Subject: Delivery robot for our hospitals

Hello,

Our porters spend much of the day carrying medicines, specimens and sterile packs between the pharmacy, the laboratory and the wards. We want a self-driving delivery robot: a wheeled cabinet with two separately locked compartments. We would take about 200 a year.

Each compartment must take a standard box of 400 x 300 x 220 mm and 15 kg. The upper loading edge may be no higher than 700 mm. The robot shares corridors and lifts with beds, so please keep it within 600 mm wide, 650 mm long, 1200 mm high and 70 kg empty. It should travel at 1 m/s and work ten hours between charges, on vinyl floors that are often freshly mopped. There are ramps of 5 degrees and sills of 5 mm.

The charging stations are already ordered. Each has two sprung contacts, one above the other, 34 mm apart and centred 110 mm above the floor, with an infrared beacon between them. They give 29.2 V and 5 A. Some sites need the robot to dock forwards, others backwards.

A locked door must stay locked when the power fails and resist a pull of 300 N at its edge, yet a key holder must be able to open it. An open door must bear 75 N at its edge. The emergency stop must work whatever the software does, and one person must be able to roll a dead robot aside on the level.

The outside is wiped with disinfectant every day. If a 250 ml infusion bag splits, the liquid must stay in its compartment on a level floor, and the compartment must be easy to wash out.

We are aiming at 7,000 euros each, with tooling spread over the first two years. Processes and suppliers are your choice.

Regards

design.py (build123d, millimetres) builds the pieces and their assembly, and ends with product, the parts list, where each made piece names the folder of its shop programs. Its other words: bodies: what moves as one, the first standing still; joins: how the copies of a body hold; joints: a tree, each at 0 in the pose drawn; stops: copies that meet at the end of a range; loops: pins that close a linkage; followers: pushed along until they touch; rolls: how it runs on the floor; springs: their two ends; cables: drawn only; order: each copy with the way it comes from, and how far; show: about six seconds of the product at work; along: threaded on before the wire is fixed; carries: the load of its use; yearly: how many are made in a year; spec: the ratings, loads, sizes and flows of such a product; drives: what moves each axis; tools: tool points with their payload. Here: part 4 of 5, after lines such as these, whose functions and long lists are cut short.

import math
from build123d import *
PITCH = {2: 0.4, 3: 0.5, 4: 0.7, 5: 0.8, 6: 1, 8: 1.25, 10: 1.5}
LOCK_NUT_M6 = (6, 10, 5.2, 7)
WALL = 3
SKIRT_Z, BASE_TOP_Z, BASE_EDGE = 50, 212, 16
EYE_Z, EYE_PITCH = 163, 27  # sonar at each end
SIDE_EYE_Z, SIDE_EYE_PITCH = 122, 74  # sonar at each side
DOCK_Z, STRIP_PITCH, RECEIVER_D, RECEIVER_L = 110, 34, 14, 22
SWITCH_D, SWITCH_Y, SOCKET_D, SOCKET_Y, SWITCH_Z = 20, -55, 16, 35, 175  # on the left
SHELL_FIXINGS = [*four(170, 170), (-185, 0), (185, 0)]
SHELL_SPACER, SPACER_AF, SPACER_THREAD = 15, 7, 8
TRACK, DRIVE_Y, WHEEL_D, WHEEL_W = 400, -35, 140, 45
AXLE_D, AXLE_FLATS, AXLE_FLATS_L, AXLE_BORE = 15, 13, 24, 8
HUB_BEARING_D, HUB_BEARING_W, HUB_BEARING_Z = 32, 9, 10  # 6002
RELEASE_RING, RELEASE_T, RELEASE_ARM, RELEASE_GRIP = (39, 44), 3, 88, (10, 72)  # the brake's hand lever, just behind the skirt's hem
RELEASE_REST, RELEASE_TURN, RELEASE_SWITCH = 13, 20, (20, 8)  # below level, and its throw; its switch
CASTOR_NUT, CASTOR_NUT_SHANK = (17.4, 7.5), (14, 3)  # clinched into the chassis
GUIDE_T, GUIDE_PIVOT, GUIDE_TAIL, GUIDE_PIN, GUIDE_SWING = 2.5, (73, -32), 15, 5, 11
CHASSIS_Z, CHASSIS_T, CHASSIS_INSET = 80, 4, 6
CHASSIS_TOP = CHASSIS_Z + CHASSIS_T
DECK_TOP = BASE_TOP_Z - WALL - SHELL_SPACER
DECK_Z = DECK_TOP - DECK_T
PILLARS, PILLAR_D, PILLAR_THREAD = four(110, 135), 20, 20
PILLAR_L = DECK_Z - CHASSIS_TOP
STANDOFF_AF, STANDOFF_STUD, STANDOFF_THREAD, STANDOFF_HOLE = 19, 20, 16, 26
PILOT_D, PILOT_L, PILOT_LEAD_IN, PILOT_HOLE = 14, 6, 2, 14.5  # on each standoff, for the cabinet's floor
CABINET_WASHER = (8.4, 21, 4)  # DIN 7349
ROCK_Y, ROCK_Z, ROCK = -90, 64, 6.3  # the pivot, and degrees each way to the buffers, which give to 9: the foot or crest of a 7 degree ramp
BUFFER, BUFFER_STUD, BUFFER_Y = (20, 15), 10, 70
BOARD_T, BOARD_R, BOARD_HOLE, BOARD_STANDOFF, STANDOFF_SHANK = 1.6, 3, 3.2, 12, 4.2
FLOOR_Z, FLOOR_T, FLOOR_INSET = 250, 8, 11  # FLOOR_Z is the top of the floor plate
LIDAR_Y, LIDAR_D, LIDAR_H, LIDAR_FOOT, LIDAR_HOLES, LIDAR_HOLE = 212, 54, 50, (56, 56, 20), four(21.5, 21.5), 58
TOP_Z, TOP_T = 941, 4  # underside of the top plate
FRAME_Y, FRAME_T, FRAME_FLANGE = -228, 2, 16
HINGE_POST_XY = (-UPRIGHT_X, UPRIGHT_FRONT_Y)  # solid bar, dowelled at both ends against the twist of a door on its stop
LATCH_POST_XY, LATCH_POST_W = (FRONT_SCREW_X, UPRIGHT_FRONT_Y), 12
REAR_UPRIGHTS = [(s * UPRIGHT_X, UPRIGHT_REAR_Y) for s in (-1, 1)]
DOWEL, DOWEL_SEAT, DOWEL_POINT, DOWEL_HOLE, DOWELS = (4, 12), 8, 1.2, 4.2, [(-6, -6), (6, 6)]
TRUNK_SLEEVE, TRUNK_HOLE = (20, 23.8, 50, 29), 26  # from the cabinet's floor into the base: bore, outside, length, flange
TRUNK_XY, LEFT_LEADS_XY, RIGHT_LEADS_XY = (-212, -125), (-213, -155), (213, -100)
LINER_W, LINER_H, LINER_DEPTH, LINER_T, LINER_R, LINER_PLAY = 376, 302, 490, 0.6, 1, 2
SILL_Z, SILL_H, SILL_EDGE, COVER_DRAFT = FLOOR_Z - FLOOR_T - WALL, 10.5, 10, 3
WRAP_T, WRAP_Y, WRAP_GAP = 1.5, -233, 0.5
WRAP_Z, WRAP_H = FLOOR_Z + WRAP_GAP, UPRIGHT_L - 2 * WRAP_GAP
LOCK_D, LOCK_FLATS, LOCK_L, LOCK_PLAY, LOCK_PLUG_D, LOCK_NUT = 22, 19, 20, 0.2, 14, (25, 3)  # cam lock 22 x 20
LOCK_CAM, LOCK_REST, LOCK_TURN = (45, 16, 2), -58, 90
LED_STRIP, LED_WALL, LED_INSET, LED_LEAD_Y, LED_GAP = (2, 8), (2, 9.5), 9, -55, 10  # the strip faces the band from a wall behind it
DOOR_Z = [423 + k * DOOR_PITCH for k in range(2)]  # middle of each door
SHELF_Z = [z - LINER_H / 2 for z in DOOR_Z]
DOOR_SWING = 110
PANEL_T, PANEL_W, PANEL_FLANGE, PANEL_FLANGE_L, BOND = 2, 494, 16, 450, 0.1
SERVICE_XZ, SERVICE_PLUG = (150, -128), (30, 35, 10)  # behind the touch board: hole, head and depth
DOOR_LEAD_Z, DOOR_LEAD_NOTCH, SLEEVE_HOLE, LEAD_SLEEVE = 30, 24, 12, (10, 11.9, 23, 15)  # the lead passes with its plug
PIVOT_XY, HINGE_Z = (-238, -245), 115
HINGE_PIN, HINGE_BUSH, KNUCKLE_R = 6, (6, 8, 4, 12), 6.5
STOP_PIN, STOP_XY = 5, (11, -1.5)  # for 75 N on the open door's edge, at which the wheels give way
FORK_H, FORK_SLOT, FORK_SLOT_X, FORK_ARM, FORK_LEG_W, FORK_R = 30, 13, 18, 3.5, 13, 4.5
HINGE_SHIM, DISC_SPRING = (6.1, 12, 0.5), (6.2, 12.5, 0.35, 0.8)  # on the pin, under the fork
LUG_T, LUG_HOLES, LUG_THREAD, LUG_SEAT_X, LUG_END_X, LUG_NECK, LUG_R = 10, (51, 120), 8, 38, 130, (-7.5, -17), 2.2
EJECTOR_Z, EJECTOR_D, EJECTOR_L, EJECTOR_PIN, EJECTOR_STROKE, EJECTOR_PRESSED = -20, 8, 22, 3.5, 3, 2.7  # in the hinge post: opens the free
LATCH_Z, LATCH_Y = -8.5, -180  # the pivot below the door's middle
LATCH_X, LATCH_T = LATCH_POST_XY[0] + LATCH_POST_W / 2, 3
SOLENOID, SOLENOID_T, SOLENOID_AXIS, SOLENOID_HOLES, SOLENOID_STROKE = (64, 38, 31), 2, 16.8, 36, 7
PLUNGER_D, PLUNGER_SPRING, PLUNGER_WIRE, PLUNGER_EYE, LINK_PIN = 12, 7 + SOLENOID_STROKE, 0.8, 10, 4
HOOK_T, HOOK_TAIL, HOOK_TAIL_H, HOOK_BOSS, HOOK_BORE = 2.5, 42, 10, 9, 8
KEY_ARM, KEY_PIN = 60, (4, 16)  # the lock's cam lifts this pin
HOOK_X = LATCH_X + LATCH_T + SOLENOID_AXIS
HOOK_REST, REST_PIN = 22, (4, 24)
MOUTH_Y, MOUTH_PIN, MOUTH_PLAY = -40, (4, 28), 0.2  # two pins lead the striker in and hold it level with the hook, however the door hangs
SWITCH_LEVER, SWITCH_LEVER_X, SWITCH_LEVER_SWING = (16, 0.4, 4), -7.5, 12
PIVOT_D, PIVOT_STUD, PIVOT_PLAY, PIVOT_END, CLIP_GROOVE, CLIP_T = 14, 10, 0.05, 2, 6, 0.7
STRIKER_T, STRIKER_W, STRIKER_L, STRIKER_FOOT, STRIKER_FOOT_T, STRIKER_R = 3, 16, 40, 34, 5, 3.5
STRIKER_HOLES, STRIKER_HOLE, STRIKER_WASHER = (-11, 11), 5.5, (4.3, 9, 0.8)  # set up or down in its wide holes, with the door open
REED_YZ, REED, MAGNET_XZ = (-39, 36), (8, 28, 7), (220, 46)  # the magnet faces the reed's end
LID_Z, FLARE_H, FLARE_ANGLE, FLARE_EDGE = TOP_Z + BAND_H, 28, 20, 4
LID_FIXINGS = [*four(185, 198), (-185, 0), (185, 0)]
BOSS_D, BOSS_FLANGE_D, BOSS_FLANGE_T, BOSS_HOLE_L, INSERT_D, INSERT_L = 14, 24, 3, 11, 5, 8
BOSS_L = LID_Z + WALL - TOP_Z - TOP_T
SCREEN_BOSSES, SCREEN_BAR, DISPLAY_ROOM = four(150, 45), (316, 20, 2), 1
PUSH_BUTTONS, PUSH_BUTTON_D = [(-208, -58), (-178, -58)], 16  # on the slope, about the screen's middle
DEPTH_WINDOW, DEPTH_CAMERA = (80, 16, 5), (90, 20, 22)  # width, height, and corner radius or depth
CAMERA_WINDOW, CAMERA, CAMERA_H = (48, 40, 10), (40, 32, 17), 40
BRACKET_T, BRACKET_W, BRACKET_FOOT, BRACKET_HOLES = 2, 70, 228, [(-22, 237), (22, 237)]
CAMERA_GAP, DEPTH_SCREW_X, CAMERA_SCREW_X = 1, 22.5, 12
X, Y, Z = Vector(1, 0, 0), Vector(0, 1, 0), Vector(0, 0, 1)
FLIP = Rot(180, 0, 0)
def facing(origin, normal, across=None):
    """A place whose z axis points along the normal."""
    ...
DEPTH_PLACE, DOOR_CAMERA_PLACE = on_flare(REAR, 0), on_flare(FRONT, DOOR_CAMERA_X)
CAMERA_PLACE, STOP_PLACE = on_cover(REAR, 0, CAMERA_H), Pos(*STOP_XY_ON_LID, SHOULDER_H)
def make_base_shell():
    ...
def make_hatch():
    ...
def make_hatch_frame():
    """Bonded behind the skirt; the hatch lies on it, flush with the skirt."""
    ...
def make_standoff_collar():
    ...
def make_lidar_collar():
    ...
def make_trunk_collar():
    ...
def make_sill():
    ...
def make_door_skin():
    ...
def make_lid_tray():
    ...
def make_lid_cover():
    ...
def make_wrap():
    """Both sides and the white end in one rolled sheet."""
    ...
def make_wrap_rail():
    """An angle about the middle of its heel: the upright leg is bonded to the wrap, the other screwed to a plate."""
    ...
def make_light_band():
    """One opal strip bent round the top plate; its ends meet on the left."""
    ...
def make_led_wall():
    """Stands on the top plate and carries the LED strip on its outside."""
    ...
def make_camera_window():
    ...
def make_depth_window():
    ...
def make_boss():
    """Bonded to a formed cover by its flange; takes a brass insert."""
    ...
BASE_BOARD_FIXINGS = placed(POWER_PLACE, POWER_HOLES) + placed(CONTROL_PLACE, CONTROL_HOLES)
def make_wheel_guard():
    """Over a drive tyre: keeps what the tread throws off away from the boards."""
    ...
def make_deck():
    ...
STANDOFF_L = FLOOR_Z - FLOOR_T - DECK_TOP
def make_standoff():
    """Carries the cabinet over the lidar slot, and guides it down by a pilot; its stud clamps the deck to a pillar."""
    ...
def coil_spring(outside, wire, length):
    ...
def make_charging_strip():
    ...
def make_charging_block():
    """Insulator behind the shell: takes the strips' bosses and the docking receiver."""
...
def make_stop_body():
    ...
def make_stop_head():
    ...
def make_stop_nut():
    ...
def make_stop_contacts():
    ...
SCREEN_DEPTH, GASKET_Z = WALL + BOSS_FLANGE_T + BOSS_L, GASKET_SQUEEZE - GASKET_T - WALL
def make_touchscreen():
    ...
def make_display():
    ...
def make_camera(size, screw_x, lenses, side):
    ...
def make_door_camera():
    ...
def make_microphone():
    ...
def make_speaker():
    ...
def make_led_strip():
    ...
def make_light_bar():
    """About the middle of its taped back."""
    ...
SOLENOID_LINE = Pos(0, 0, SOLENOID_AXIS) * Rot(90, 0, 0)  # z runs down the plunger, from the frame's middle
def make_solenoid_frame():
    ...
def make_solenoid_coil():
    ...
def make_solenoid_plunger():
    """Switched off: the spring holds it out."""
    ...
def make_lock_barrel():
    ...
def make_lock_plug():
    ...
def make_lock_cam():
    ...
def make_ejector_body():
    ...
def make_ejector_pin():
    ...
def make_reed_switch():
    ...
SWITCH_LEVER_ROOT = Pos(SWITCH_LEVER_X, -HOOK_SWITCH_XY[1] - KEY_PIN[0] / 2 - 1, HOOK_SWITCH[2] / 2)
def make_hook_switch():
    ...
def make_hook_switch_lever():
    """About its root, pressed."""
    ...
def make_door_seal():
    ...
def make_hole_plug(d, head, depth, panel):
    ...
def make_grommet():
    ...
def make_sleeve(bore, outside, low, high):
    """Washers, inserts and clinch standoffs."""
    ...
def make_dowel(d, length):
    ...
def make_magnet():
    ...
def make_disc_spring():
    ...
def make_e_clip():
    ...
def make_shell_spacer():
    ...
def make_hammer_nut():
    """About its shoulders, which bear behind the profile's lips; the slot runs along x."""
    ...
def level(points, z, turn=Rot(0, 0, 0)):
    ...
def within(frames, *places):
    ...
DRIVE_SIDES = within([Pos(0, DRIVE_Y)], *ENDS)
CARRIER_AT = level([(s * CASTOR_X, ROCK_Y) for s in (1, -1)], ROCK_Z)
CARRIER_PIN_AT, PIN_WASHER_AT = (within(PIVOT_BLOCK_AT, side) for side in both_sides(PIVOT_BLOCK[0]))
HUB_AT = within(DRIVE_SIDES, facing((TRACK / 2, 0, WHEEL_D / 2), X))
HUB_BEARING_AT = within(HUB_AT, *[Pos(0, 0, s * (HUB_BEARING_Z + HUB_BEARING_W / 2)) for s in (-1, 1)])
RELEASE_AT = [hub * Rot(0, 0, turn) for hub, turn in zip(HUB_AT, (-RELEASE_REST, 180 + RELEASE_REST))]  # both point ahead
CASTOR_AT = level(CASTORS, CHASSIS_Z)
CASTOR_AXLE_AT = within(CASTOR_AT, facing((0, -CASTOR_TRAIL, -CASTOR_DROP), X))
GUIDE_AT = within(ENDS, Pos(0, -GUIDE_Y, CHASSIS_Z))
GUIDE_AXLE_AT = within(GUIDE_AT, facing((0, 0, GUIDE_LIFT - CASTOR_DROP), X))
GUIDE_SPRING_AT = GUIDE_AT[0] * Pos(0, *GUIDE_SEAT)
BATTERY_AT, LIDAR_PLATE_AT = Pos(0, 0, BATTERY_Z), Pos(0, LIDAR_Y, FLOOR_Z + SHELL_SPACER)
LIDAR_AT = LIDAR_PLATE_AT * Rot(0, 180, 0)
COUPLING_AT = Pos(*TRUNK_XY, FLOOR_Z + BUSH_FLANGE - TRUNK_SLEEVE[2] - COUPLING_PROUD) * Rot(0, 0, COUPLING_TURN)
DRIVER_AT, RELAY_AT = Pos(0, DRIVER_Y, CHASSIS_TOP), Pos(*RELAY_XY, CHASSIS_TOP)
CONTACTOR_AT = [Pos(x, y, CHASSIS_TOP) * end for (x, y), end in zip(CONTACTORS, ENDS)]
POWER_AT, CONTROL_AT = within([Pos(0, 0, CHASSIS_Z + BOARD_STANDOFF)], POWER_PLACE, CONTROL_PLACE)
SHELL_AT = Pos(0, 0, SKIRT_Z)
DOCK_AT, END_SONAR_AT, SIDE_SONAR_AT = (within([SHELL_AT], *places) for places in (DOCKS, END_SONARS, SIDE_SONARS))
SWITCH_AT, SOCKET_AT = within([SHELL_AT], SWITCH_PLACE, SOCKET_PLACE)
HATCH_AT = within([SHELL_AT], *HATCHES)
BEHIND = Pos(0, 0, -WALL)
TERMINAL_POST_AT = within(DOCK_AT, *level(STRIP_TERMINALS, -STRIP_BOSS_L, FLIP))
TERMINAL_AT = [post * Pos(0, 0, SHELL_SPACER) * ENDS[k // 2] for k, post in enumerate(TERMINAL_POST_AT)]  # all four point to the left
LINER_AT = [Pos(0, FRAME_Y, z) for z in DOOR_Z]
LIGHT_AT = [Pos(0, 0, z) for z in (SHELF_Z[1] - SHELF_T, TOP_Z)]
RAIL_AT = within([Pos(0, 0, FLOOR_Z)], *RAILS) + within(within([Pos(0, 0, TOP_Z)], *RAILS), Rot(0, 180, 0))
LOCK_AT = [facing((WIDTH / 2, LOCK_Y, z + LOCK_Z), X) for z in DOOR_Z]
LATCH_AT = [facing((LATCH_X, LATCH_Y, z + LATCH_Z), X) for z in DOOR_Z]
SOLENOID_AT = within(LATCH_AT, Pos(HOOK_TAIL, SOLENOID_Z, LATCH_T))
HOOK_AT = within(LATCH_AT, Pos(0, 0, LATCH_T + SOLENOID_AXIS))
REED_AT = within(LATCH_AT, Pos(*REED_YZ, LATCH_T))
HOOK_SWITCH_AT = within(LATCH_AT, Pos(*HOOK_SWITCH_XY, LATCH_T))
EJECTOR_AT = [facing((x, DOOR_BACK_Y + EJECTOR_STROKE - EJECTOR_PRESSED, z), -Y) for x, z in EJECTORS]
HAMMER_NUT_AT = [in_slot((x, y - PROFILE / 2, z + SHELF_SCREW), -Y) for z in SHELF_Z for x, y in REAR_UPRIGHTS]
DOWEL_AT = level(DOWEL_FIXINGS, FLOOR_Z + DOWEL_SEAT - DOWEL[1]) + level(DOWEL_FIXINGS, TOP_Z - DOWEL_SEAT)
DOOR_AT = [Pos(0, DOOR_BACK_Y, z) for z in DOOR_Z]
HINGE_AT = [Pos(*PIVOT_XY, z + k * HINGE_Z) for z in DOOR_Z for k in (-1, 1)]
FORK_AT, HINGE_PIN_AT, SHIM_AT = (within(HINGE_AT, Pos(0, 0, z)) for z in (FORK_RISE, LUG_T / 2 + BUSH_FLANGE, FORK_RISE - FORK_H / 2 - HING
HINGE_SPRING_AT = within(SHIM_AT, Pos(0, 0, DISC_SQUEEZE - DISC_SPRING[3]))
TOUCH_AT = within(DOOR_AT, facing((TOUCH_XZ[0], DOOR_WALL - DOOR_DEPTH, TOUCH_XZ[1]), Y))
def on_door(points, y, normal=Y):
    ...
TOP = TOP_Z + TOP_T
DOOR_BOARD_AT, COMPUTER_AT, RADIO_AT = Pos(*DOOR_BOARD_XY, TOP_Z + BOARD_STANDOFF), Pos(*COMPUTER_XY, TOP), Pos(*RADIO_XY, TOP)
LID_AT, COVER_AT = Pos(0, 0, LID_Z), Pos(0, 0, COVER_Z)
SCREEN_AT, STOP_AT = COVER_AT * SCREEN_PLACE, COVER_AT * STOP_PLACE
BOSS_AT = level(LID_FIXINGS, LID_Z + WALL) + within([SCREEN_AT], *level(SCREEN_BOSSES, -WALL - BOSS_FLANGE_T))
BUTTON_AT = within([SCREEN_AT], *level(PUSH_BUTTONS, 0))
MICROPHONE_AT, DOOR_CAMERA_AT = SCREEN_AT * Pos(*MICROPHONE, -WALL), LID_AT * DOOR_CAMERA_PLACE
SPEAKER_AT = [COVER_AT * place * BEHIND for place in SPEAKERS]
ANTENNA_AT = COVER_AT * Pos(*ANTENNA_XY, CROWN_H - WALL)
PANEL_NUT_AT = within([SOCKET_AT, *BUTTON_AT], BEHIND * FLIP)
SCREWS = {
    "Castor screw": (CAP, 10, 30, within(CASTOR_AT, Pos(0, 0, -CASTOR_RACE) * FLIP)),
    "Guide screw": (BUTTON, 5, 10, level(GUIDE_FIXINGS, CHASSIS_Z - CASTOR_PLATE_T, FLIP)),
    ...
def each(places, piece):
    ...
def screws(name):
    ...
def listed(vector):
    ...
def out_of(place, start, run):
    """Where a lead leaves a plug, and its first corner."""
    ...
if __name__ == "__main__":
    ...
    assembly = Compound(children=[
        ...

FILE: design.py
        *each(HUB_BEARING_AT, make_hub_bearing(AXLE_D, 20.4)),  # Hub bearing inner ring
        *each(HUB_BEARING_AT, make_hub_bearing(20.46, HUB_BEARING_D)),  # Hub bearing outer ring
        *each(HUB_AT, make_hub_magnets()),  # Hub magnets
        *each(HUB_AT, make_hub_shell()),  # Hub shell
        *each(HUB_AT, make_hub_cover()),  # Hub cover
        *each(HUB_AT, make_drive_tyre()),  # Drive tyre
        *each(HUB_AT, make_brake_magnet()),  # Brake magnet
        *each(HUB_AT, make_brake_coil()),  # Brake coil
        *each(HUB_AT, make_brake_armature()),  # Brake armature
        *each(HUB_AT, make_brake_disc()),  # Brake disc
        *each(RELEASE_AT, make_brake_lever()),  # Brake lever
        *each(within(DRIVE_SIDES, Pos(TRACK / 2, 0, CHASSIS_TOP)), make_wheel_guard()),  # Wheel guard
        *screws("Guard screw"),  # Guard screw
        *each(level(BASE_BOARD_FIXINGS, CHASSIS_Z) + level(DOOR_BOARD_FIXINGS, TOP_Z), make_sleeve(3, STANDOFF_SHANK, 0, BOARD_STANDOFF)),  # Board standoff
        POWER_AT * make_power_board(),  # Power board-1
        CONTROL_AT * make_control_board(),  # Control board-1
        *screws("Board screw"),  # Board screw
        DRIVER_AT * make_motor_driver(),  # Motor driver-1
        RELAY_AT * make_safety_relay(),  # Safety relay-1
        *each(CONTACTOR_AT, make_contactor()),  # Contactor
        *screws("Driver screw"),  # Driver screw
        Pos(0, 0, DECK_Z) * make_deck(),  # Deck-1
        *screws("Post head screw"),  # Post head screw
        LIDAR_AT * make_lidar(),  # Lidar-1
        *screws("Lidar screw"),  # Lidar screw
        LIDAR_PLATE_AT * make_lidar_plate(),  # Lidar plate-1
        *each(level(LIDAR_FIXINGS, FLOOR_Z), make_shell_spacer()),  # Lidar spacer
        *screws("Lidar plate screw"),  # Lidar plate screw
        *each(level(SHELL_FIXINGS, DECK_TOP), make_shell_spacer()),  # Shell spacer
        *each(level(SHELL_FIXINGS, DECK_Z, FLIP), make_nut(4, 7, 3.2)),  # Spacer nut
        *each(level(PILLARS, DECK_TOP), make_standoff()),  # Standoff
        SHELL_AT * make_base_shell(),  # Base shell-1
        *screws("Shell screw"),  # Shell screw
        *each(within(HATCH_AT, BEHIND), make_hatch_frame()),  # Hatch frame
        *each(HATCH_AT, make_hatch()),  # Hatch
        *screws("Hatch screw"),  # Hatch screw
        *each(level(PILLARS, BASE_TOP_Z), make_standoff_collar()),  # Standoff collar
        Pos(0, LIDAR_Y, SILL_Z + WALL) * make_lidar_collar(),  # Lidar collar-1
        Pos(*TRUNK_XY, BASE_TOP_Z) * make_trunk_collar(),  # Trunk collar-1
        *each(within(DOCK_AT, Pos(0, -STRIP_PITCH / 2), Pos(0, STRIP_PITCH / 2)), make_charging_strip()),  # Charging strip
        *each(within(DOCK_AT, BEHIND), make_charging_block()),  # Charging block
        *each(DOCK_AT, make_dock_receiver()),  # Docking receiver
        *each(TERMINAL_POST_AT, make_shell_spacer()),  # Terminal post
        *each(TERMINAL_AT, make_ring_terminal()),  # Ring terminal
        *screws("Terminal screw"),  # Terminal screw
        *screws("Strip screw"),  # Strip screw
        *each(END_SONAR_AT, make_sonar(EYE_PITCH, END_SONAR_SOCKET)),  # End sonar
        *each(SIDE_SONAR_AT, make_sonar(SIDE_EYE_PITCH, SIDE_SONAR_SOCKET)),  # Side sonar
        SWITCH_AT * make_switch_body(),  # Power switch-1
        SWITCH_AT * make_switch_rocker(),  # Power switch rocker-1
        SOCKET_AT * make_charge_socket(),  # Charge socket-1
        *each(PANEL_NUT_AT, make_nut(SOCKET_D, 19, 3)),  # Panel nut
        Pos(*TRUNK_XY, FLOOR_Z) * make_bush(*TRUNK_SLEEVE),  # Trunk sleeve-1
        COUPLING_AT * make_trunk_socket(),  # Trunk socket-1
        COUPLING_AT * make_trunk_plug(),  # Trunk plug-1
        *each(level(TOP_GROMMETS, TOP), make_grommet()),  # Grommet
        Pos(0, 0, FLOOR_Z - FLOOR_T) * make_floor_plate(),  # Floor plate-1
        *each(level(PILLARS, FLOOR_Z), make_sleeve(*CABINET_WASHER[:2], 0, CABINET_WASHER[2])),  # Cabinet washer
        *screws("Cabinet screw"),  # Cabinet screw
        Pos(0, 0, SILL_Z) * make_sill(),  # Sill-1
        *screws("Sill screw"),  # Sill screw
        Pos(*HINGE_POST_XY, FLOOR_Z) * make_hinge_post(),  # Hinge post-1
        *each(DOWEL_AT, make_dowel(*DOWEL)),  # Post dowel
        Pos(*LATCH_POST_XY, FLOOR_Z) * make_latch_post(),  # Latch post-1
        *each(level(REAR_UPRIGHTS, FLOOR_Z), make_upright()),  # Upright
        *each(HAMMER_NUT_AT, make_hammer_nut()),  # Hammer nut
        *screws("Upright foot screw"),  # Upright foot screw
        *each([Pos(0, 0, z) for z in SHELF_Z], make_shelf()),  # Shelf
        *screws("Shelf screw"),  # Shelf screw
        Pos(0, 0, TOP_Z) * make_top_plate(),  # Top plate-1
        *screws("Upright head screw"),  # Upright head screw
        *each(LATCH_AT, make_latch_plate()),  # Latch plate
        *screws("Latch screw"),  # Latch screw
        *each(within(LATCH_AT, Pos(0, 0, LATCH_T)), make_hook_pivot()),  # Hook pivot
        *each(within(LATCH_AT, FLIP), make_lock_nut(*LOCK_NUT_M6)),  # Pivot nut
        *each(HOOK_AT, make_hook()),  # Hook
        *each(within(HOOK_AT, Pos(KEY_ARM, 0, HOOK_T / 2) * FLIP), make_dowel(*KEY_PIN)),  # Key pin
        *each(within(LATCH_AT, Pos(0, 0, LATCH_T + CLIP_Z)), make_e_clip()),  # Hook clip
        *each(within(LATCH_AT, Pos(*REST_XY)), make_dowel(*REST_PIN)),  # Rest pin
        *each(within(LATCH_AT, *level(MOUTH_FIXINGS, 0)), make_dowel(*MOUTH_PIN)),  # Mouth pin
        *each(HOOK_SWITCH_AT, make_hook_switch()),  # Hook switch
        *each(within(HOOK_SWITCH_AT, SWITCH_LEVER_ROOT), make_hook_switch_lever()),  # Hook switch lever
        *screws("Hook switch screw"),  # Hook switch screw
        *each(SOLENOID_AT, make_solenoid_frame()),  # Solenoid frame
        *each(SOLENOID_AT, make_solenoid_coil()),  # Solenoid coil
        *each(SOLENOID_AT, make_solenoid_plunger()),  # Solenoid plunger
        *each(within(SOLENOID_AT, SOLENOID_LINE * Pos(0, 0, SOLENOID[0] / 2)), coil_spring(PLUNGER_D + 2, PLUNGER_WIRE, PLUNGER_SPRING)),  # Solenoid spring
        *each(within(HOOK_AT, Pos(HOOK_TAIL, 0, -PLUNGER_D / 2)), make_dowel(LINK_PIN, PLUNGER_D)),  # Link pin
        *screws("Solenoid screw"),  # Solenoid screw
        *each(REED_AT, make_reed_switch()),  # Reed switch
        Pos(0, 0, WRAP_Z) * make_wrap(),  # Wrap-1
        *each(RAIL_AT, make_wrap_rail()),  # Wrap rail
        *screws("Wrap screw"),  # Wrap screw
        *each(LOCK_AT, make_lock_barrel()),  # Lock barrel
        *each(LOCK_AT, make_lock_plug()),  # Lock plug
        *each(LOCK_AT, make_lock_cam()),  # Lock cam
        *each(within(LOCK_AT, Pos(0, 0, -WRAP_T) * FLIP), make_nut(LOCK_D, *LOCK_NUT)),  # Lock nut
        *each(LINER_AT, make_liner()),  # Liner
        *each(LINER_AT, make_liner_back()),  # Liner back
        *each(LINER_AT, make_liner_bezel()),  # Liner bezel
        *each(within(LINER_AT, Pos(0, -FRAME_Y, LINER_H / 2 - LINER_T)), make_light_pane()),  # Light pane
        *each(within(LINER_AT, Pos(0, LINER_DEPTH / 2, LINER_T - LINER_H / 2)), make_mat()),  # Mat
        *screws("Liner screw"),  # Liner screw
        *each(LIGHT_AT, make_light_bar()),  # Compartment light
        Pos(0, FRAME_Y, FRAME_Z) * make_front_frame(),  # Front frame-1
        *screws("Frame screw"),  # Frame screw
        *each([facing((x, FRAME_Y, z), -Y) for x, z in DOOR_LEADS], make_bush(*LEAD_SLEEVE)),  # Lead sleeve
        *each(EJECTOR_AT, make_ejector_body()),  # Ejector body
        *each(within(EJECTOR_AT, Pos(0, 0, -EJECTOR_PRESSED)), make_ejector_pin()),  # Ejector pin
        *each([facing((x, FRAME_Y, z), -Y) for x, z in EJECTORS], make_nut(EJECTOR_D, 13, 4)),  # Ejector lock nut
        *each(FORK_AT, make_hinge_fork()),  # Hinge fork
        *screws("Fork screw"),  # Fork screw
        *each(HINGE_PIN_AT, make_hinge_pin()),  # Hinge pin
        *each(within(FORK_AT, Pos(*STOP_XY, -FORK_H / 2)), make_dowel(STOP_PIN, FORK_H)),  # Stop pin
        *each(HINGE_AT, make_hinge_lug()),  # Hinge lug
        *each(within(HINGE_AT, Pos(0, 0, -LUG_T / 2) * FLIP, Pos(0, 0, LUG_T / 2)), make_bush(*HINGE_BUSH)),  # Hinge bush
        *each(SHIM_AT, make_sleeve(*HINGE_SHIM[:2], 0, HINGE_SHIM[2])),  # Hinge shim
        *each(HINGE_SPRING_AT, make_disc_spring()),  # Hinge spring
        *each(within(HINGE_SPRING_AT, FLIP), make_lock_nut(*LOCK_NUT_M6)),  # Hinge nut
        *screws("Lug screw"),  # Lug screw
        *each(DOOR_AT, make_door_panel()),  # Door panel
        *each(DOOR_AT, make_door_skin()),  # Door skin
        *each(on_door([(0, 0)], 0), make_door_seal()),  # Door seal
        *each(within(DOOR_AT, Pos(HOOK_X, 0, LATCH_Z)), make_striker()),  # Striker
        *each(within(DOOR_AT, Pos(HOOK_X, -PANEL_T)), make_striker_bar()),  # Striker bar
        *screws("Bar screw"),  # Bar screw
        *each(on_door(STRIKER_FIXINGS, STRIKER_FOOT_T), make_sleeve(*STRIKER_WASHER[:2], 0, STRIKER_WASHER[2])),  # Striker washer
        *screws("Striker screw"),  # Striker screw
        *each(on_door([(MAGNET_XZ[0], LATCH_Z + MAGNET_XZ[1])], 0), make_magnet()),  # Door magnet

        *each(on_door([SERVICE_XZ], 0), make_hole_plug(*SERVICE_PLUG, PANEL_T)),  # Service plug
        *each(TOUCH_AT, make_touch_board()),  # Touch board
        DOOR_BOARD_AT * make_door_board(),  # Door board-1
        COMPUTER_AT * make_computer(),  # Computer-1
        RADIO_AT * make_radio(),  # Radio-1
        *screws("Computer screw"),  # Computer screw
        Pos(0, 0, TOP_Z) * make_light_band(),  # Light band-1
        Pos(0, 0, TOP) * make_led_wall(),  # LED wall-1
        Pos(0, 0, TOP + (LED_WALL[1] - LED_STRIP[1]) / 2) * make_led_strip(),  # LED strip-1
        LID_AT * make_lid_tray(),  # Lid tray-1
        *each(BOSS_AT, make_boss()),  # Boss
        *each(within(BOSS_AT, Pos(0, 0, -BOSS_L) * FLIP), make_sleeve(4, INSERT_D, -INSERT_L, 0)),  # Insert
        *screws("Lid screw"),  # Lid screw
        LID_AT * DEPTH_PLACE * make_depth_window(),  # Depth window-1
        DOOR_CAMERA_AT * make_door_camera(),  # Door camera-1
        LID_AT * make_camera_bracket(),  # Camera bracket-1
        *screws("Bracket screw"),  # Bracket screw
        *each(level(BRACKET_HOLES, LID_Z, FLIP), make_lock_nut(4, 7, 3.2, 5)),  # Bracket nut
        LID_AT * DEPTH_BACK * make_camera(DEPTH_CAMERA, DEPTH_SCREW_X, (-25, -8, 25), -1),  # Depth camera-1
        LID_AT * CAMERA_BACK * make_camera(CAMERA, CAMERA_SCREW_X, (0,), -1),  # Colour camera-1
        *screws("Camera screw"),  # Camera screw
        COVER_AT * make_lid_cover(),  # Lid cover-1
        COVER_AT * CAMERA_PLACE * make_camera_window(),  # Camera window-1
        SCREEN_AT * make_touchscreen(),  # Touchscreen-1
        SCREEN_AT * make_display(),  # Display-1
        SCREEN_AT * Pos(0, 0, GASKET_Z) * make_screen_gasket(),  # Screen gasket-1
        *each(within([SCREEN_AT], *[Pos(0, y, -SCREEN_DEPTH) for _, y in SCREEN_BOSSES[::2]]), make_screen_bar()),  # Screen bar
        *screws("Screen screw"),  # Screen screw
        *each(BUTTON_AT, make_touch_button()),  # Lid button
        MICROPHONE_AT * make_microphone(),  # Microphone-1
        *each(SPEAKER_AT, make_speaker()),  # Loudspeaker
        ANTENNA_AT * make_antenna(),  # Antenna-1
        STOP_AT * make_stop_body(),  # Stop button body-1
        STOP_AT * make_stop_head(),  # Stop button head-1
        STOP_AT * Pos(0, 0, STOP_PANEL - WALL) * make_stop_nut(),  # Stop button nut-1
        STOP_AT * make_stop_contacts(),  # Stop button contacts-1
    ])


# ---------------------------------------------------------------- the product

MINT, WHITE, POWDER = "#c9ecd9 paint", "#f1f2f2 paint", "dark grey paint"
ABS, SHEET, BAR, STEEL, STAINLESS = "ABS", "aluminium 5052-H32", "aluminium 6061-T6", "mild steel S235", "stainless steel 304"
HUB_MOTOR = "brushless hub servo motor 5.5 inch, 24 V 150 W, 5 N m, with Hall sensors, 1024-line encoder and spring-applied brake 4 N m, 24 V 10 W, with latching hand release and its switch"
CASTOR = "twin-wheel swivel castor 60, bolt hole 10.5, polyurethane, 60 kg"
GUIDE_WHEEL = "fixed castor 60 x 20, plate, polyurethane, 40 kg"
SPRUNG_WHEEL = "sprung fixed castor 60 x 20, plate, polyurethane, 40 to 70 N over a travel of 14"
COUPLING = "keyed round push-pull connector 20 mm, 14 poles, 7 A, cable socket and angled plug"
MICROSWITCH = "subminiature microswitch 20 x 10 x 6.4 with hinge lever, 0.2 N, gold contacts, 30 V 0.1 A"
SOLENOID_UNIT = "pull solenoid 12 V 36 W, 25% duty, with return spring and long fork, frame 64 x 38 x 31, stroke 10"
LOCK = "key cam lock 22 x 20 with dust shutter, quarter turn, key withdrawn at rest only, cam 45"
EJECTOR = "spring plunger M8 x 22, pin, socket, steel, strong spring, 15 to 58 N"
STOP_BUTTON = "emergency stop button 16 mm, 30 mm head, twist release, 2 NC"
ROCKER = "round rocker switch, hole 20, for panels to 3, on-off, 10 A"
SPACER = "male-female hexagon standoff M4 x 15 + 8, 7 across flats, brass"
MONITOR = "open-frame touch monitor 10.1 inch, 12 V 6 W"
DOORS, SIDES = ("lower", "upper"), ("right", "left")


def made(material, finish, **more):
    return {"material": material, "finish": finish, **more}


def bought(name, material, finish, grams, **more):
    return {"bought": name, "material": material, "finish": finish, "grams": grams, **more}


def thread(d, z0, z1, xy=(0, 0), male=False, pitch=None):
    return {"male": male, "d": d, "pitch": pitch or PITCH[d], "from": [*xy, z0], "to": [*xy, z1]}


def named(name, *numbers):
    return [f"{name}-{n}" for n in numbers]


def first(count, *names):
    return [copy for name in names for copy in named(name, *range(1, count + 1))]


def share(k, count, *names):
    """The copies that belong to the k-th of several like units, which have count of each."""
    return [copy for name in names for copy in named(name, *range(k * count + 1, (k + 1) * count + 1))]


def pairs(one, other, count, how):
    return [[f"{one}-{n}", f"{other}-{n}", how] for n in range(1, count + 1)]


def put(copies, way=None, travel=None, **more):
    step = {"put": [copies] if isinstance(copies, str) else copies, **more}
    return step if way is None else {**step, "from": listed(Plane(way).z_dir if isinstance(way, Location) else way), "travel": travel}


def drive_in(name, start=0, stop=None, after=()):
    """Steps that drive screws home, one for each direction; after gives the further moves out of a closed room."""
    _, _, length, places = SCREWS[name]
    ways = {}
    for n, place in list(enumerate(places, 1))[start:stop]:
        ways.setdefault(tuple(listed(Plane(place).z_dir)), []).append(f"{name}-{n}")
    if after:
        return [put(copies, path=[listed(move) for move in (Vector(way) * (length + 2), *after)]) for way, copies in ways.items()]
    return [put(copies, way, length + 2) for way, copies in ways.items()]


def hub_motor(k):
    fixed = share(k, 1, "Hub axle", "Hub stator", "Hub windings", "Hub encoder", "Brake magnet", "Brake coil", "Brake armature") + share(k, 2, "Hub bearing inner ring")
    return fixed, share(k, 1, "Hub shell", "Hub cover", "Hub magnets", "Drive tyre", "Brake disc") + share(k, 2, "Hub bearing outer ring")


def drive_steps(k):
    n = k + 1
    return [
        put(f"Carrier-{n}"),
        put(f"Carrier bush-{2 * n - 1}", X, 15), put(f"Carrier bush-{2 * n}", -X, 15), put(f"Carrier pin-{n}", CARRIER_PIN_AT[k], 60),
        put(f"Pivot block-{n}", PIN_WASHER_AT[k], 30), put(f"Pin washer-{n}", PIN_WASHER_AT[k], 10), *drive_in("Pin screw", k, n),
        put(sum(hub_motor(k), [f"Brake lever-{n}"]), -Z, 100), put(f"Axle cap-{n}", -Z, 20), *drive_in("Axle screw", 4 * k, 4 * k + 4),
    ]


def dock_steps(k):
    out, back = DOCK_AT[k], DOCK_AT[k] * FLIP
    return [
        put(share(k, 2, "Charging strip"), out, 15), put(f"Docking receiver-{k + 1}", back, 10), put(f"Charging block-{k + 1}", back, 25),
        *drive_in("Strip screw", 4 * k, 4 * k + 4), put(share(k, 2, "Terminal post"), back, 80),
        put(share(k, 2, "Ring terminal"), back, 10), *drive_in("Terminal screw", 2 * k, 2 * k + 2),
        put(f"End sonar-{k + 1}", back, 80), put(f"Side sonar-{k + 1}", SIDE_SONAR_AT[k] * FLIP, 15),
    ]


def latch_steps(k):
    n = k + 1
    return [
        put(f"Latch plate-{n}"), put([f"Rest pin-{n}", *share(k, 2, "Mouth pin")], X, 30), put(f"Hook pivot-{n}", X, 20), put(f"Pivot nut-{n}", -X, 15),
        put(share(k, 1, "Hook switch", "Hook switch lever"), X, 10), *drive_in("Hook switch screw", 2 * k, 2 * k + 2),
        *group(f"hook {n}", [put(f"Hook-{n}"), put(f"Key pin-{n}", -X, 20)], X, 25), put(f"Hook clip-{n}", -Y, 15),
        put(share(k, 1, "Solenoid frame", "Solenoid coil", "Solenoid plunger", "Solenoid spring"), Z, 40), *drive_in("Solenoid screw", 2 * k, 2 * k + 2),
        put(f"Link pin-{n}", X, 15), put(f"Reed switch-{n}", X, 10),
    ]


def hinge_steps(n):
    """Built on the bench: the fork slips over the lug and is pinned; shim, spring and nut then go onto the pin."""
    return [
        put(f"Hinge lug-{n}"), put(f"Hinge bush-{2 * n - 1}", -Z, 8), put(f"Hinge bush-{2 * n}", Z, 8),
        *group(f"fork {n}", [put(f"Hinge fork-{n}"), put(f"Stop pin-{n}", Z, 30)], Y, 40), put(f"Hinge pin-{n}", Z, 45),
        put(f"Hinge shim-{n}", -Z, 15), put(f"Hinge spring-{n}", -Z, 15), put(f"Hinge nut-{n}", -Z, 15),
    ]


def liner_steps(n):
    return [put(f"Liner-{n}"), put(f"Liner back-{n}", Y, LINER_DEPTH), put(f"Liner bezel-{n}", -Y, 20), put(f"Light pane-{n}", path=[[0, 0, -20], [0, -LINER_DEPTH, 0]])]


def door_steps(k):
    n = k + 1
    return [
        put(f"Door panel-{n}"), put(f"Striker bar-{n}", -Y, 20), *drive_in("Bar screw", 2 * k, 2 * k + 2),
        put(f"Striker-{n}", Y, 10), put(share(k, 2, "Striker washer"), Y, 10), *drive_in("Striker screw", 2 * k, 2 * k + 2), put(f"Service plug-{n}", Y, 15),
        *[step for h in (2 * n - 1, 2 * n) for step in group(f"hinge {h}", hinge_steps(h), -Y, 40)], *drive_in("Lug screw", 4 * k, 4 * k + 4),
        put(f"Door seal-{n}", Y, 15), put(f"Door magnet-{n}", Y, 10),
    ]


def group(name, steps, way=None, travel=None, **more):
    return [{"group": name, "steps": steps}, put(f"@{name}", way, travel, **more)]


BASE_BOARD_POSTS, UNDER_SCREEN = len(BASE_BOARD_FIXINGS), SCREEN_AT * FLIP
LID_BOSSES, SCREEN_BOSS_NUMBERS = len(LID_FIXINGS), range(len(LID_FIXINGS) + 1, len(BOSS_AT) + 1)
DOOR_BOARD_POSTS = named("Board standoff", *range(BASE_BOARD_POSTS + 1, BASE_BOARD_POSTS + 5))
COLLARS = first(4, "Standoff collar") + ["Trunk collar-1"]

MADE = {
    "Chassis": made(STEEL, POWDER), "Deck": made(SHEET, "aluminium"), "Battery tray": made(SHEET, "aluminium"), "Battery strap": made(SHEET, "aluminium"),
    "Battery pad": made("foam", "black rubber"), "Lidar plate": made(SHEET, "aluminium"),
    "Pillar": made(BAR, "aluminium", threads=[thread(8, 0, PILLAR_THREAD), thread(8, PILLAR_L, PILLAR_L - PILLAR_THREAD)]),
    "Standoff": made("free-cutting steel 11SMnPb30", "zinc steel", threads=[thread(8, -2.5, -STANDOFF_STUD, male=True),
                     thread(8, STANDOFF_L + PILOT_L, STANDOFF_L + PILOT_L - STANDOFF_THREAD)]),
    "Stop post": made(BAR, "aluminium"), "Carrier": made(BAR, "aluminium"), "Axle cap": made(STEEL, "zinc steel"),
    "Pivot block": made(BAR, "aluminium"), "Carrier pin": made("stainless steel 303", "stainless steel"),
    "Hinge pin": made("stainless steel 303", "stainless steel"),
    "Power board": made("FR4", "green"), "Control board": made("FR4", "green"), "Door board": made("FR4", "green"), "Touch board": made("FR4", "green"),
    "Base shell": made(ABS, WHITE), "Charging strip": made("brass C360", "nickel"), "Charging block": made("acetal (POM)", "black plastic"),
    "Floor plate": made(SHEET, "aluminium"), "Sill": made(ABS, WHITE), "Upright": made("aluminium 6063-T6", "aluminium"), "Shelf": made(SHEET, "aluminium"),
    "Hinge post": made(BAR, "aluminium"), "Mat": made("silicone", "light grey rubber"),
    "Top plate": made(SHEET, "aluminium"), "Wrap": made(SHEET, WHITE), "Front frame": made(SHEET, WHITE),
    "Liner": made(STAINLESS, "stainless steel"), "Liner back": made(STAINLESS, "stainless steel"),
    "Latch plate": made(STEEL, "zinc steel"), "Hook pivot": made("free-cutting steel 11SMnPb30", "zinc steel"), "Hook": made(STAINLESS, "stainless steel"),
    "Striker": made("brass C360", "brass"), "Hinge fork": made(BAR, "aluminium"), "Hinge lug": made("aluminium 7075-T6", "aluminium"),
    "Door panel": made(SHEET, "aluminium"), "Door skin": made(ABS, MINT),
    "Light band": made("acrylic", "#bfe6da plastic"), "Lid tray": made(ABS, MINT), "Lid cover": made(ABS, MINT), "Boss": made(ABS, "light grey plastic"),
    "Depth window": made("acrylic", "#14141c plastic"), "Camera window": made("acrylic", "#14141c plastic"),
    "Camera bracket": made(SHEET, "aluminium"), "Screen bar": made(SHEET, "aluminium"), "Screen gasket": made("foam", "black rubber"),
    "Wheel guard": made(SHEET, "aluminium"), "Hatch": made(ABS, WHITE), "Hatch frame": made(SHEET, "aluminium"),
    **dict.fromkeys(("Standoff collar", "Lidar collar", "Trunk collar"), made("rubber EPDM", "black rubber")),
    "Latch post": made(BAR, "aluminium"), "Striker bar": made(BAR, "aluminium"), "Wrap rail": made("aluminium 6063-T6", "aluminium"),
    "Liner bezel": made(STAINLESS, "stainless steel"), "Light pane": made("acrylic", "white plastic"), "LED wall": made(ABS, "white plastic"),
}

BOUGHT = {
    "Hub axle": bought(HUB_MOTOR, "steel", "steel", 75), "Hub stator": bought(HUB_MOTOR, "electrical steel", "dark grey steel", 650),
    "Hub windings": bought(HUB_MOTOR, "copper", "copper", 380), "Hub encoder": bought(HUB_MOTOR, "FR4", "green", 10),
    "Hub bearing inner ring": bought(HUB_MOTOR, "bearing steel", "steel", 10), "Hub bearing outer ring": bought(HUB_MOTOR, "bearing steel", "steel", 20),
    "Hub magnets": bought(HUB_MOTOR, "neodymium", "nickel", 150), "Hub shell": bought(HUB_MOTOR, "aluminium with a steel ring", "aluminium", 620),
    "Hub cover": bought(HUB_MOTOR, "aluminium", "aluminium", 110), "Drive tyre": bought(HUB_MOTOR, "polyurethane", "#d4d5d5 rubber", 260),
    "Brake magnet": bought(HUB_MOTOR, "steel", "zinc steel", 385), "Brake coil": bought(HUB_MOTOR, "copper", "copper", 85),
    "Brake armature": bought(HUB_MOTOR, "steel", "zinc steel", 95), "Brake disc": bought(HUB_MOTOR, "friction lining on aluminium", "dark grey plastic", 30),
    "Brake lever": bought(HUB_MOTOR, "steel", "zinc steel", 85),
    "Castor plate": bought(CASTOR, "steel", "zinc steel", 100),
    "Castor nut": bought("self-clinching nut M10, hole 14, for sheet from 3.2", "mild steel", "zinc steel", 11, threads=[thread(10, -CASTOR_NUT_SHANK[1], CASTOR_NUT[1])]),
    "Castor fork": bought(CASTOR, "aluminium", "dark grey paint", 110), "Castor hubs": bought(CASTOR, "pa6", "#77797b plastic", 45),
    "Castor tyre": bought(CASTOR, "polyurethane", "#e4e5e5 rubber", 25),
    "Guide bracket": bought(SPRUNG_WHEEL, "steel", "zinc steel", 130), "Guide arm": bought(SPRUNG_WHEEL, "steel", "zinc steel", 80),
    "Guide spring": bought(SPRUNG_WHEEL, "spring steel", "steel", 8),
    "Sprung guide hub": bought(SPRUNG_WHEEL, "pa6", "#77797b plastic", 25), "Sprung guide tyre": bought(SPRUNG_WHEEL, "polyurethane", "#e4e5e5 rubber", 35),
    "Guide fork": bought(GUIDE_WHEEL, "steel", "zinc steel", 100),
    "Guide hub": bought(GUIDE_WHEEL, "pa6", "#77797b plastic", 25), "Guide tyre": bought(GUIDE_WHEEL, "polyurethane", "#e4e5e5 rubber", 35),
    "Carrier bush": bought("flanged plain bush 18 x 20 x 12, flange 26, plastic", "filled pa6 with solid lubricant", "dark grey plastic", 1.4),
    "Buffer": bought("rubber buffer 20 x 15, stud M6 x 10", "rubber NR", "black rubber", 12, threads=[thread(6, 0, BUFFER_STUD, male=True)]),
    "Hinge bush": bought("flanged plain bush 6 x 8 x 4, flange 12, plastic", "filled pa6 with solid lubricant", "dark grey plastic", 0.22),
    "Pin washer": bought("large washer ISO 7094 M6, 22 x 2", "mild steel", "zinc steel", 5.4),
    "Cabinet washer": bought("heavy washer DIN 7349 M8, 21 x 4", "mild steel", "zinc steel", 9.1),
    "Hinge shim": bought("shim ring DIN 988 6 x 12 x 0.5", "spring steel", "steel", 0.33),
    "Hinge spring": bought("disc spring DIN 2093 C 12.5 x 6.2 x 0.35", "spring steel", "blackened steel", 0.25, flexible=True),
    "Lead sleeve": bought("nylon shoulder sleeve 10 x 11.9 x 23, flange 15", "pa66", "white plastic", 0.9),
    "Trunk sleeve": bought("nylon shoulder sleeve 20 x 23.8 x 50, flange 29", "pa66", "black plastic", 7.7),
    "Trunk socket": bought(COUPLING, "pa66", "black plastic", 14), "Trunk plug": bought(COUPLING, "pa66", "black plastic", 22),
    "Hook switch": bought(MICROSWITCH, "pbt", "black plastic", 1.6), "Hook switch lever": bought(MICROSWITCH, "stainless steel", "stainless steel", 0.2),
    "Battery": bought("LiFePO4 battery 25.6 V 30 Ah 30 A with protection board, thermistor, fuse, CAN charge gauge and two leads", "steel case", "#2a62b8 paint", 6700),
    "Motor driver": bought("two-channel hub servo driver 24 V, 15 A a channel, 30 A peak, CAN, quick-stop input", "aluminium", "black paint", 430),
    "Safety relay": bought("two-channel safety relay 24 V with monitored reset, feedback loop, three prompt and two 1 s off-delayed outputs", "pc", "yellow plastic", 120),
    "Contactor": bought("miniature DC contactor 30 A, coil 24 V 3 W with suppressor, mirror contact", "pa66", "light grey plastic", 225),
    "Lidar": bought("2D lidar 360 deg, 25 m, class 1, USB, 5 V 2 W", "pc", "black plastic", 170, threads=[thread(3, 0, 6, xy) for xy in LIDAR_HOLES]),
    "End sonar": bought("twin-head ultrasonic sensor, pitch 27, 5 V", "abs", "#55585a plastic", 18),
    "Side sonar": bought("twin-head ultrasonic sensor, pitch 74, 5 V", "abs", "#d8d9d9 plastic", 28),
    "Docking receiver": bought("infrared docking receiver 14 x 22 with collar, 5 V", "abs", "#c4c6c7 plastic", 4),
    "Ring terminal": bought("ring terminal M4, 1.5 mm2, insulated", "tinned copper", "tin", 0.8),
    "Power switch": bought(ROCKER, "pa6", "black plastic", 4.1), "Power switch rocker": bought(ROCKER, "pc", "black plastic", 1.6),
    "Charge socket": bought("round panel socket 16 mm, 2 pins, 7 A", "zinc", "nickel", 12, threads=[thread(SOCKET_D, 0, -PANEL_BARREL, male=True, pitch=1)]),
    "Lid button": bought("piezo panel button 16 mm, 24 V 0.2 A", "aluminium", "#b4d6c4 paint", 8, threads=[thread(PUSH_BUTTON_D, 0, -PANEL_BARREL, male=True, pitch=1)]),
    "Panel nut": bought("panel nut M16 x 1", "brass", "nickel", 2.8, threads=[thread(SOCKET_D, 0, 3, pitch=1)]),
    "Grommet": bought("snap-in nylon cable grommet, hole 24, bore 19, panel 4", "pa66", "black plastic", 1.4),
    **dict.fromkeys(("Shell spacer", "Terminal post", "Lidar spacer"), bought(SPACER, "brass", "brass", 5.4, threads=[
        thread(4, -1.5 * PITCH[4], -SPACER_THREAD, male=True), thread(4, SHELL_SPACER, SHELL_SPACER - SPACER_THREAD)])),
    "Hammer nut": bought("hammer nut with leaf spring for profile 20, slot 6, M4, steel", "mild steel", "zinc steel", 1.2, threads=[thread(4, 1.3, -3.1)]),
    "Solenoid frame": bought(SOLENOID_UNIT, "zinc steel", "zinc steel", 88, threads=[thread(4, 0, SOLENOID_T, (0, s * SOLENOID_HOLES / 2)) for s in (-1, 1)]),
    "Solenoid coil": bought(SOLENOID_UNIT, "copper wire", "black tape", 171), "Solenoid plunger": bought(SOLENOID_UNIT, "nickel-plated steel", "steel", 56),
    "Solenoid spring": bought(SOLENOID_UNIT, "spring steel", "steel", 0.6, flexible=True),
    "Reed switch": bought("reed switch in a self-adhesive case 28 x 8 x 7", "abs", "white plastic", 3),
    "Ejector body": bought(EJECTOR, "mild steel", "blackened steel", 5.4, threads=[thread(EJECTOR_D, 0, -EJECTOR_L, male=True)]),
    "Ejector pin": bought(EJECTOR, "hardened steel", "steel", 0.5),
    "Door seal": bought("self-adhesive hollow silicone D seal 8 x 8, wall 0.6, by the metre", "silicone", "grey rubber", 26),
    "Lock barrel": bought(LOCK, "zinc", "chrome", 32, threads=[thread(LOCK_D, 0, -LOCK_L, male=True, pitch=1)]), "Lock plug": bought(LOCK, "zinc", "chrome", 20),
    "Lock nut": bought(LOCK, "steel", "zinc steel", 3.8, threads=[thread(LOCK_D, 0, LOCK_NUT[1], pitch=1)]), "Lock cam": bought(LOCK, "steel", "zinc steel", 13),
    "Service plug": bought("hole plug 30 mm, flat head 35, panel 0.8 to 3.2", "pa66", "black plastic", 2.9),
    "Compartment light": bought("self-adhesive LED bar 220 mm, 12 V 2 W", "pc", "white plastic", 22),
    "LED strip": bought("self-adhesive LED strip 8 mm, blue, 12 V 4.8 W a metre", "silicone", "#3a8cff plastic", 40, flexible=True),
    "Computer": bought("fanless navigation computer 12 V 15 W", "aluminium", "black paint", 720),
    "Radio": bought("Wi-Fi and 4G router module 12 V 3 W", "aluminium", "dark grey paint", 130),
    "Antenna": bought("self-adhesive Wi-Fi and 4G antenna 100 x 20", "FR4", "black plastic", 6),
    "Touchscreen": bought(MONITOR, "glass and steel", "black plastic", 680), "Display": bought(MONITOR, "glass", "#8cc8ff plastic", 45),
    "Depth camera": bought("depth camera 90 x 20 x 22, USB, 5 V 2 W", "aluminium", "dark grey paint", 70, threads=[thread(3, 0, 6, (s * DEPTH_SCREW_X, 0)) for s in (-1, 1)]),
    "Colour camera": bought("colour camera 40 x 32, USB, 5 V 1 W", "aluminium", "black paint", 35, threads=[thread(3, 0, 6, (s * CAMERA_SCREW_X, 0)) for s in (-1, 1)]),
    "Door camera": bought("miniature camera 12 mm, USB, 5 V", "abs", "#1c2a24 plastic", 6),
    "Microphone": bought("electret microphone 10 x 5", "aluminium", "black", 1),
    "Loudspeaker": bought("voice loudspeaker 50 mm with self-adhesive rim, 4 ohm, 3 W", "zinc steel", "black", 37),
    "Stop button body": bought(STOP_BUTTON, "pa6", "yellow plastic", 5, threads=[thread(STOP_D, -STOP_BARREL, -0.5, male=True, pitch=1)]),
    "Stop button head": bought(STOP_BUTTON, "pa6", "red plastic", 6),
    "Stop button nut": bought(STOP_BUTTON, "pa6", "grey plastic", 1.5, threads=[thread(STOP_D, -STOP_PANEL - STOP_NUT[1], -STOP_PANEL, pitch=1)]),
    "Stop button contacts": bought(STOP_BUTTON, "pa6", "grey plastic", 5),
}

STANDARD = {
    **{name: f"{standard} M{d}x{length}" for name, (standard, d, length, _) in SCREWS.items()},
    "Pivot nut": "ISO7040 M6", "Bracket nut": "ISO10511 M4", "Spacer nut": "ISO4032 M4", "Ejector lock nut": f"ISO4035 M{EJECTOR_D}",
    "Striker washer": "ISO7089 M4", "Post dowel": "ISO2338 {}x{}".format(*DOWEL), "Key pin": "ISO2338 {}x{}".format(*KEY_PIN),
    "Board standoff": f"STANDOFF M3x{BOARD_STANDOFF}", "Insert": f"INSERT M4x{INSERT_L}", "Hook clip": f"DIN6799 {CLIP_GROOVE}", "Door magnet": "MAGNET 10x3",
    "Hinge nut": "ISO7040 M6", "Mouth pin": "ISO2338 {}x{}".format(*MOUTH_PIN),
    "Stop pin": f"ISO2338 {STOP_PIN}x{FORK_H}", "Rest pin": "ISO2338 {}x{}".format(*REST_PIN), "Link pin": f"ISO2338 {LINK_PIN}x{PLUNGER_D}",
}


def joint(name, kind, on, moves, place, axis, **more):
    return {"name": name, "type": kind, "on": on, "moves": moves, "at": listed(place.position), "axis": listed(axis), **more}


HOOK_SWING = math.degrees(math.atan2(SOLENOID_STROKE, HOOK_TAIL))

product = {
    "name": "Hospital delivery robot with two compartments",
    "yearly": 200,
    "pieces": {
        **{name: {"folder": name.lower().replace(" ", "_"), **piece} for name, piece in MADE.items()},
        **BOUGHT,
        **{name: {"bought": size} for name, size in STANDARD.items()},
    },
    "bodies": {
        "frame": ["Chassis-1"],
        **{f"{side} carrier": share(k, 1, "Carrier", "Axle cap", "Castor plate", "Castor screw") + share(k, 2, "Carrier bush") + share(k, 4, "Axle screw") + hub_motor(k)[0]
           for k, side in enumerate(SIDES)},
        **{f"{side} brake lever": share(k, 1, "Brake lever") for k, side in enumerate(SIDES)},
        **{f"{side} wheel": hub_motor(k)[1] for k, side in enumerate(SIDES)},
        **{f"castor fork {k + 1}": share(k, 1, "Castor fork") for k in range(4)},
        **{f"castor wheels {k + 1}": share(k, 1, "Castor hubs") + share(k, 2, "Castor tyre") for k in range(4)},
        "guide arm": ["Guide arm-1"], "guide wheel 1": first(1, "Sprung guide hub", "Sprung guide tyre"), "guide wheel 2": first(1, "Guide hub", "Guide tyre"),
        **{f"{door} door": share(k, 1, "Door panel", "Door skin", "Door seal", "Striker", "Striker bar", "Door magnet", "Touch board", "Service plug")
           + share(k, 2, "Hinge lug", "Striker screw", "Striker washer", "Bar screw") + share(k, 4, "Hinge bush", "Lug screw") for k, door in enumerate(DOORS)},
        **{f"{door} plunger": share(k, 1, "Solenoid plunger", "Link pin") for k, door in enumerate(DOORS)},
        **{f"{door} hook": share(k, 1, "Hook", "Key pin") for k, door in enumerate(DOORS)},
        **{f"{door} hook switch": share(k, 1, "Hook switch lever") for k, door in enumerate(DOORS)},
        **{f"{door} lock": share(k, 1, "Lock plug", "Lock cam") for k, door in enumerate(DOORS)},
        **{f"{door} ejector": share(k, 1, "Ejector pin") for k, door in enumerate(DOORS)},
        "stop head": ["Stop button head-1"],
        "rocker": ["Power switch rocker-1"],
    },
    "joins": [
        *[[bush, f"Carrier-{k + 1}", "press"] for k in range(2) for bush in share(k, 2, "Carrier bush")],
        *[[bush, f"Hinge lug-{k + 1}", "press"] for k in range(4) for bush in share(k, 2, "Hinge bush")],
        *[[post, "Chassis-1", "press"] for post in first(BASE_BOARD_POSTS, "Board standoff") + first(2, "Castor nut")],
        *[[post, "Top plate-1", "press"] for post in DOOR_BOARD_POSTS],
        *pairs("Insert", "Boss", len(BOSS_AT), "press"),
        *[[pin, f"Latch plate-{k + 1}", "press"] for k in range(2) for pin in share(k, 2, "Mouth pin")],
        *pairs("Stop pin", "Hinge fork", 4, "press"), *pairs("Rest pin", "Latch plate", 2, "press"),
        *pairs("Link pin", "Solenoid plunger", 2, "press"), *pairs("Key pin", "Hook", 2, "press"), *[[dowel, "Hinge post-1", "press"] for dowel in first(4, "Post dowel")],
        *pairs("Axle cap", "Hub axle", 2, "clamp"), *pairs("Mat", "Liner", 2, "rests"),
        *pairs("Hook clip", "Hook pivot", 2, "snap"), *pairs("Service plug", "Door panel", 2, "snap"),
        ["Power switch-1", "Base shell-1", "snap"], *[[grommet, "Top plate-1", "snap"] for grommet in first(3, "Grommet")],
        *pairs("Liner back", "Liner", 2, "weld"), *pairs("Liner bezel", "Liner", 2, "weld"), *pairs("Liner bezel", "Liner back", 2, "weld"),  # TIG, watertight
        *[[copy, "Wrap-1", "glue"] for copy in first(len(RAIL_AT), "Wrap rail") + ["Front frame-1"]], *pairs("Light pane", "Liner back", 2, "glue"),
        *pairs("Door skin", "Door panel", 2, "glue"), *pairs("Striker bar", "Door panel", 2, "glue"), *pairs("Door magnet", "Door panel", 2, "glue"),
        *pairs("Door seal", "Door panel", 2, "glue"), ["Screen gasket-1", "Touchscreen-1", "glue"], *pairs("Battery pad", "Battery strap", 2, "glue"),
        *pairs("Touch board", "Door skin", 2, "glue"), *pairs("Reed switch", "Latch plate", 2, "glue"), ["Lidar collar-1", "Sill-1", "glue"],
        ["Compartment light-1", "Shelf-2", "glue"], ["Compartment light-2", "Top plate-1", "glue"],
        *[[copy, "Base shell-1", "glue"] for copy in first(2, "End sonar", "Side sonar", "Hatch frame") + COLLARS],
        *[[sleeve, "Hinge post-1", "glue"] for sleeve in first(2, "Lead sleeve")], ["Trunk sleeve-1", "Floor plate-1", "glue"], ["Trunk socket-1", "Trunk sleeve-1", "glue"],
        *[[copy, "Lid tray-1", "glue"] for copy in first(LID_BOSSES, "Boss") + first(1, "Depth window", "Door camera", "Lid cover")],
        *[[copy, "Lid cover-1", "glue"] for copy in named("Boss", *SCREEN_BOSS_NUMBERS) + first(2, "Loudspeaker") + first(1, "Camera window", "Microphone", "Antenna")],
        ["Light band-1", "Top plate-1", "glue"], ["LED wall-1", "Top plate-1", "glue"], ["LED strip-1", "LED wall-1", "glue"],
    ],

    "joints": [
        *[joint(f"{side} suspension", "hinge", "frame", f"{side} carrier", CARRIER_AT[k], X, range=[-ROCK, ROCK], holds_by="load") for k, side in enumerate(SIDES)],
        *[joint(f"{side} brake release", "hinge", f"{side} carrier", f"{side} brake lever", HUB_AT[k] * Pos(0, 0, RELEASE_Z + RELEASE_T / 2), -X, range=[0, RELEASE_TURN],
                holds_by=share(k, 1, "Brake lever", "Brake magnet")) for k, side in enumerate(SIDES)],
        *[joint(f"{side} wheel", "hinge", f"{side} carrier", f"{side} wheel", HUB_AT[k], -X) for k, side in enumerate(SIDES)],
        *[joint(f"castor swivel {k + 1}", "hinge", on, f"castor fork {k + 1}", CASTOR_AT[k] * Pos(0, 0, 4 - CASTOR_RACE), Z)
          for k, on in enumerate(("right carrier", "left carrier", "frame", "frame"))],
        *[joint(f"castor roll {k + 1}", "hinge", f"castor fork {k + 1}", f"castor wheels {k + 1}", place, -X) for k, place in enumerate(CASTOR_AXLE_AT)],
        joint("guide swing", "hinge", "frame", "guide arm", GUIDE_AT[0] * Pos(0, *GUIDE_PIVOT), -X, range=[0, GUIDE_SWING]),
        *[joint(f"guide roll {k + 1}", "hinge", on, f"guide wheel {k + 1}", GUIDE_AXLE_AT[k], -X) for k, on in enumerate(("guide arm", "frame"))],
        *[joint(f"{door} latch", "slide", "frame", f"{door} plunger", SOLENOID_AT[k] * SOLENOID_LINE, Z, range=[0, SOLENOID_STROKE]) for k, door in enumerate(DOORS)],
        *[joint(f"{door} hook", "hinge", "frame", f"{door} hook", HOOK_AT[k], X, range=[0, HOOK_SWING]) for k, door in enumerate(DOORS)],
        *[joint(f"{door} hook switch", "hinge", "frame", f"{door} hook switch", HOOK_SWITCH_AT[k] * SWITCH_LEVER_ROOT, X, range=[0, SWITCH_LEVER_SWING])
          for k, door in enumerate(DOORS)],
        *[joint(f"{door} door", "hinge", "frame", f"{door} door", Pos(*PIVOT_XY, DOOR_Z[k]), -Z, range=[0, DOOR_SWING], after={f"{door} latch": SOLENOID_STROKE},
                holds_by=[f"Hinge pin-{2 * k + 1}", f"Hinge bush-{4 * k + 2}"]) for k, door in enumerate(DOORS)],
        *[joint(f"{door} key", "hinge", "frame", f"{door} lock", LOCK_AT[k], X, range=[0, LOCK_TURN], after={f"{door} latch": SOLENOID_STROKE}) for k, door in enumerate(DOORS)],
        *[joint(f"{door} ejector", "slide", "frame", f"{door} ejector", EJECTOR_AT[k], -Y, range=[0, EJECTOR_PRESSED]) for k, door in enumerate(DOORS)],
        joint("stop button", "slide", "frame", "stop head", STOP_AT, -Plane(STOP_AT).z_dir, range=[0, STOP_TRAVEL]),
        joint("power switch", "hinge", "frame", "rocker", SWITCH_AT, -Plane(SWITCH_AT).x_dir, range=[0, 2 * ROCKER_TIP]),
    ],
    "stops": [
        *[{"joint": f"{side} suspension", "at": at, "between": [f"Carrier-{k + 1}", f"Buffer-{right - k}"]}
          for k, side in enumerate(SIDES) for at, right in ((-ROCK, 2), (ROCK, 4))],
        *[{"joint": f"{door} door", "at": DOOR_SWING, "between": [f"Hinge lug-{2 * k + 1}", f"Stop pin-{2 * k + 1}"]} for k, door in enumerate(DOORS)],
        *[{"joint": f"{door} latch", "at": SOLENOID_STROKE, "between": share(k, 1, "Solenoid plunger", "Solenoid frame")} for k, door in enumerate(DOORS)],
    ],
    "loops": [{"between": [f"{door} hook", f"{door} plunger"], "at": listed((HOOK_AT[k] * Pos(HOOK_TAIL, 0)).position), "axis": [1, 0, 0], "type": "slot", "along": [0, 1, 0]}
              for k, door in enumerate(DOORS)],
    "followers": [{"joint": f"{door} {name}", "between": share(k, 1, *pair), "toward": 1} for k, door in enumerate(DOORS)
                  for name, pair in (("ejector", ("Ejector pin", "Door panel")), ("hook switch", ("Hook switch lever", "Key pin")))],
    "springs": [
        {"copy": "Guide spring-1", "from": ["guide arm", listed(GUIDE_SPRING_AT.position)], "to": ["frame", listed(GUIDE_SPRING_AT.position + Z * GUIDE_SPRING_L)]},
        *[{"copy": f"Solenoid spring-{k + 1}", "from": ["frame", listed(ends[0])], "to": [f"{door} plunger", listed(ends[1])]}
          for k, door in enumerate(DOORS) for ends in [out_of(SOLENOID_AT[k] * SOLENOID_LINE, SOLENOID[0] / 2, PLUNGER_SPRING)]],
    ],
    "drives": [
        *[{"joint": f"{side} wheel", "by": share(k, 1, "Hub stator", "Hub magnets"), "rated": 5, "peak": 10, "speed": 980, "brake": True} for k, side in enumerate(SIDES)],
        *[{"joint": f"{door} latch", "by": share(k, 1, "Solenoid frame", "Solenoid plunger"), "rated": 20, "peak": 20, "speed": 60} for k, door in enumerate(DOORS)],
    ],
    "rolls": {"along": [0, 1, 0], "wheels": [
        *[[f"{side} wheel", f"Drive tyre-{k + 1}"] for k, side in enumerate(SIDES)],
        *[[f"castor roll {k + 1}", *share(k, 2, "Castor tyre")] for k in range(4)],
    ]},
    "tools": [{"on": f"Liner-{k + 1}", "at": [0, 0, z + LINER_T], "payload_kg": 15} for k, z in enumerate(SHELF_Z)],
    "carries": [{"on": [liner], "newtons": 150} for liner in first(2, "Liner")],
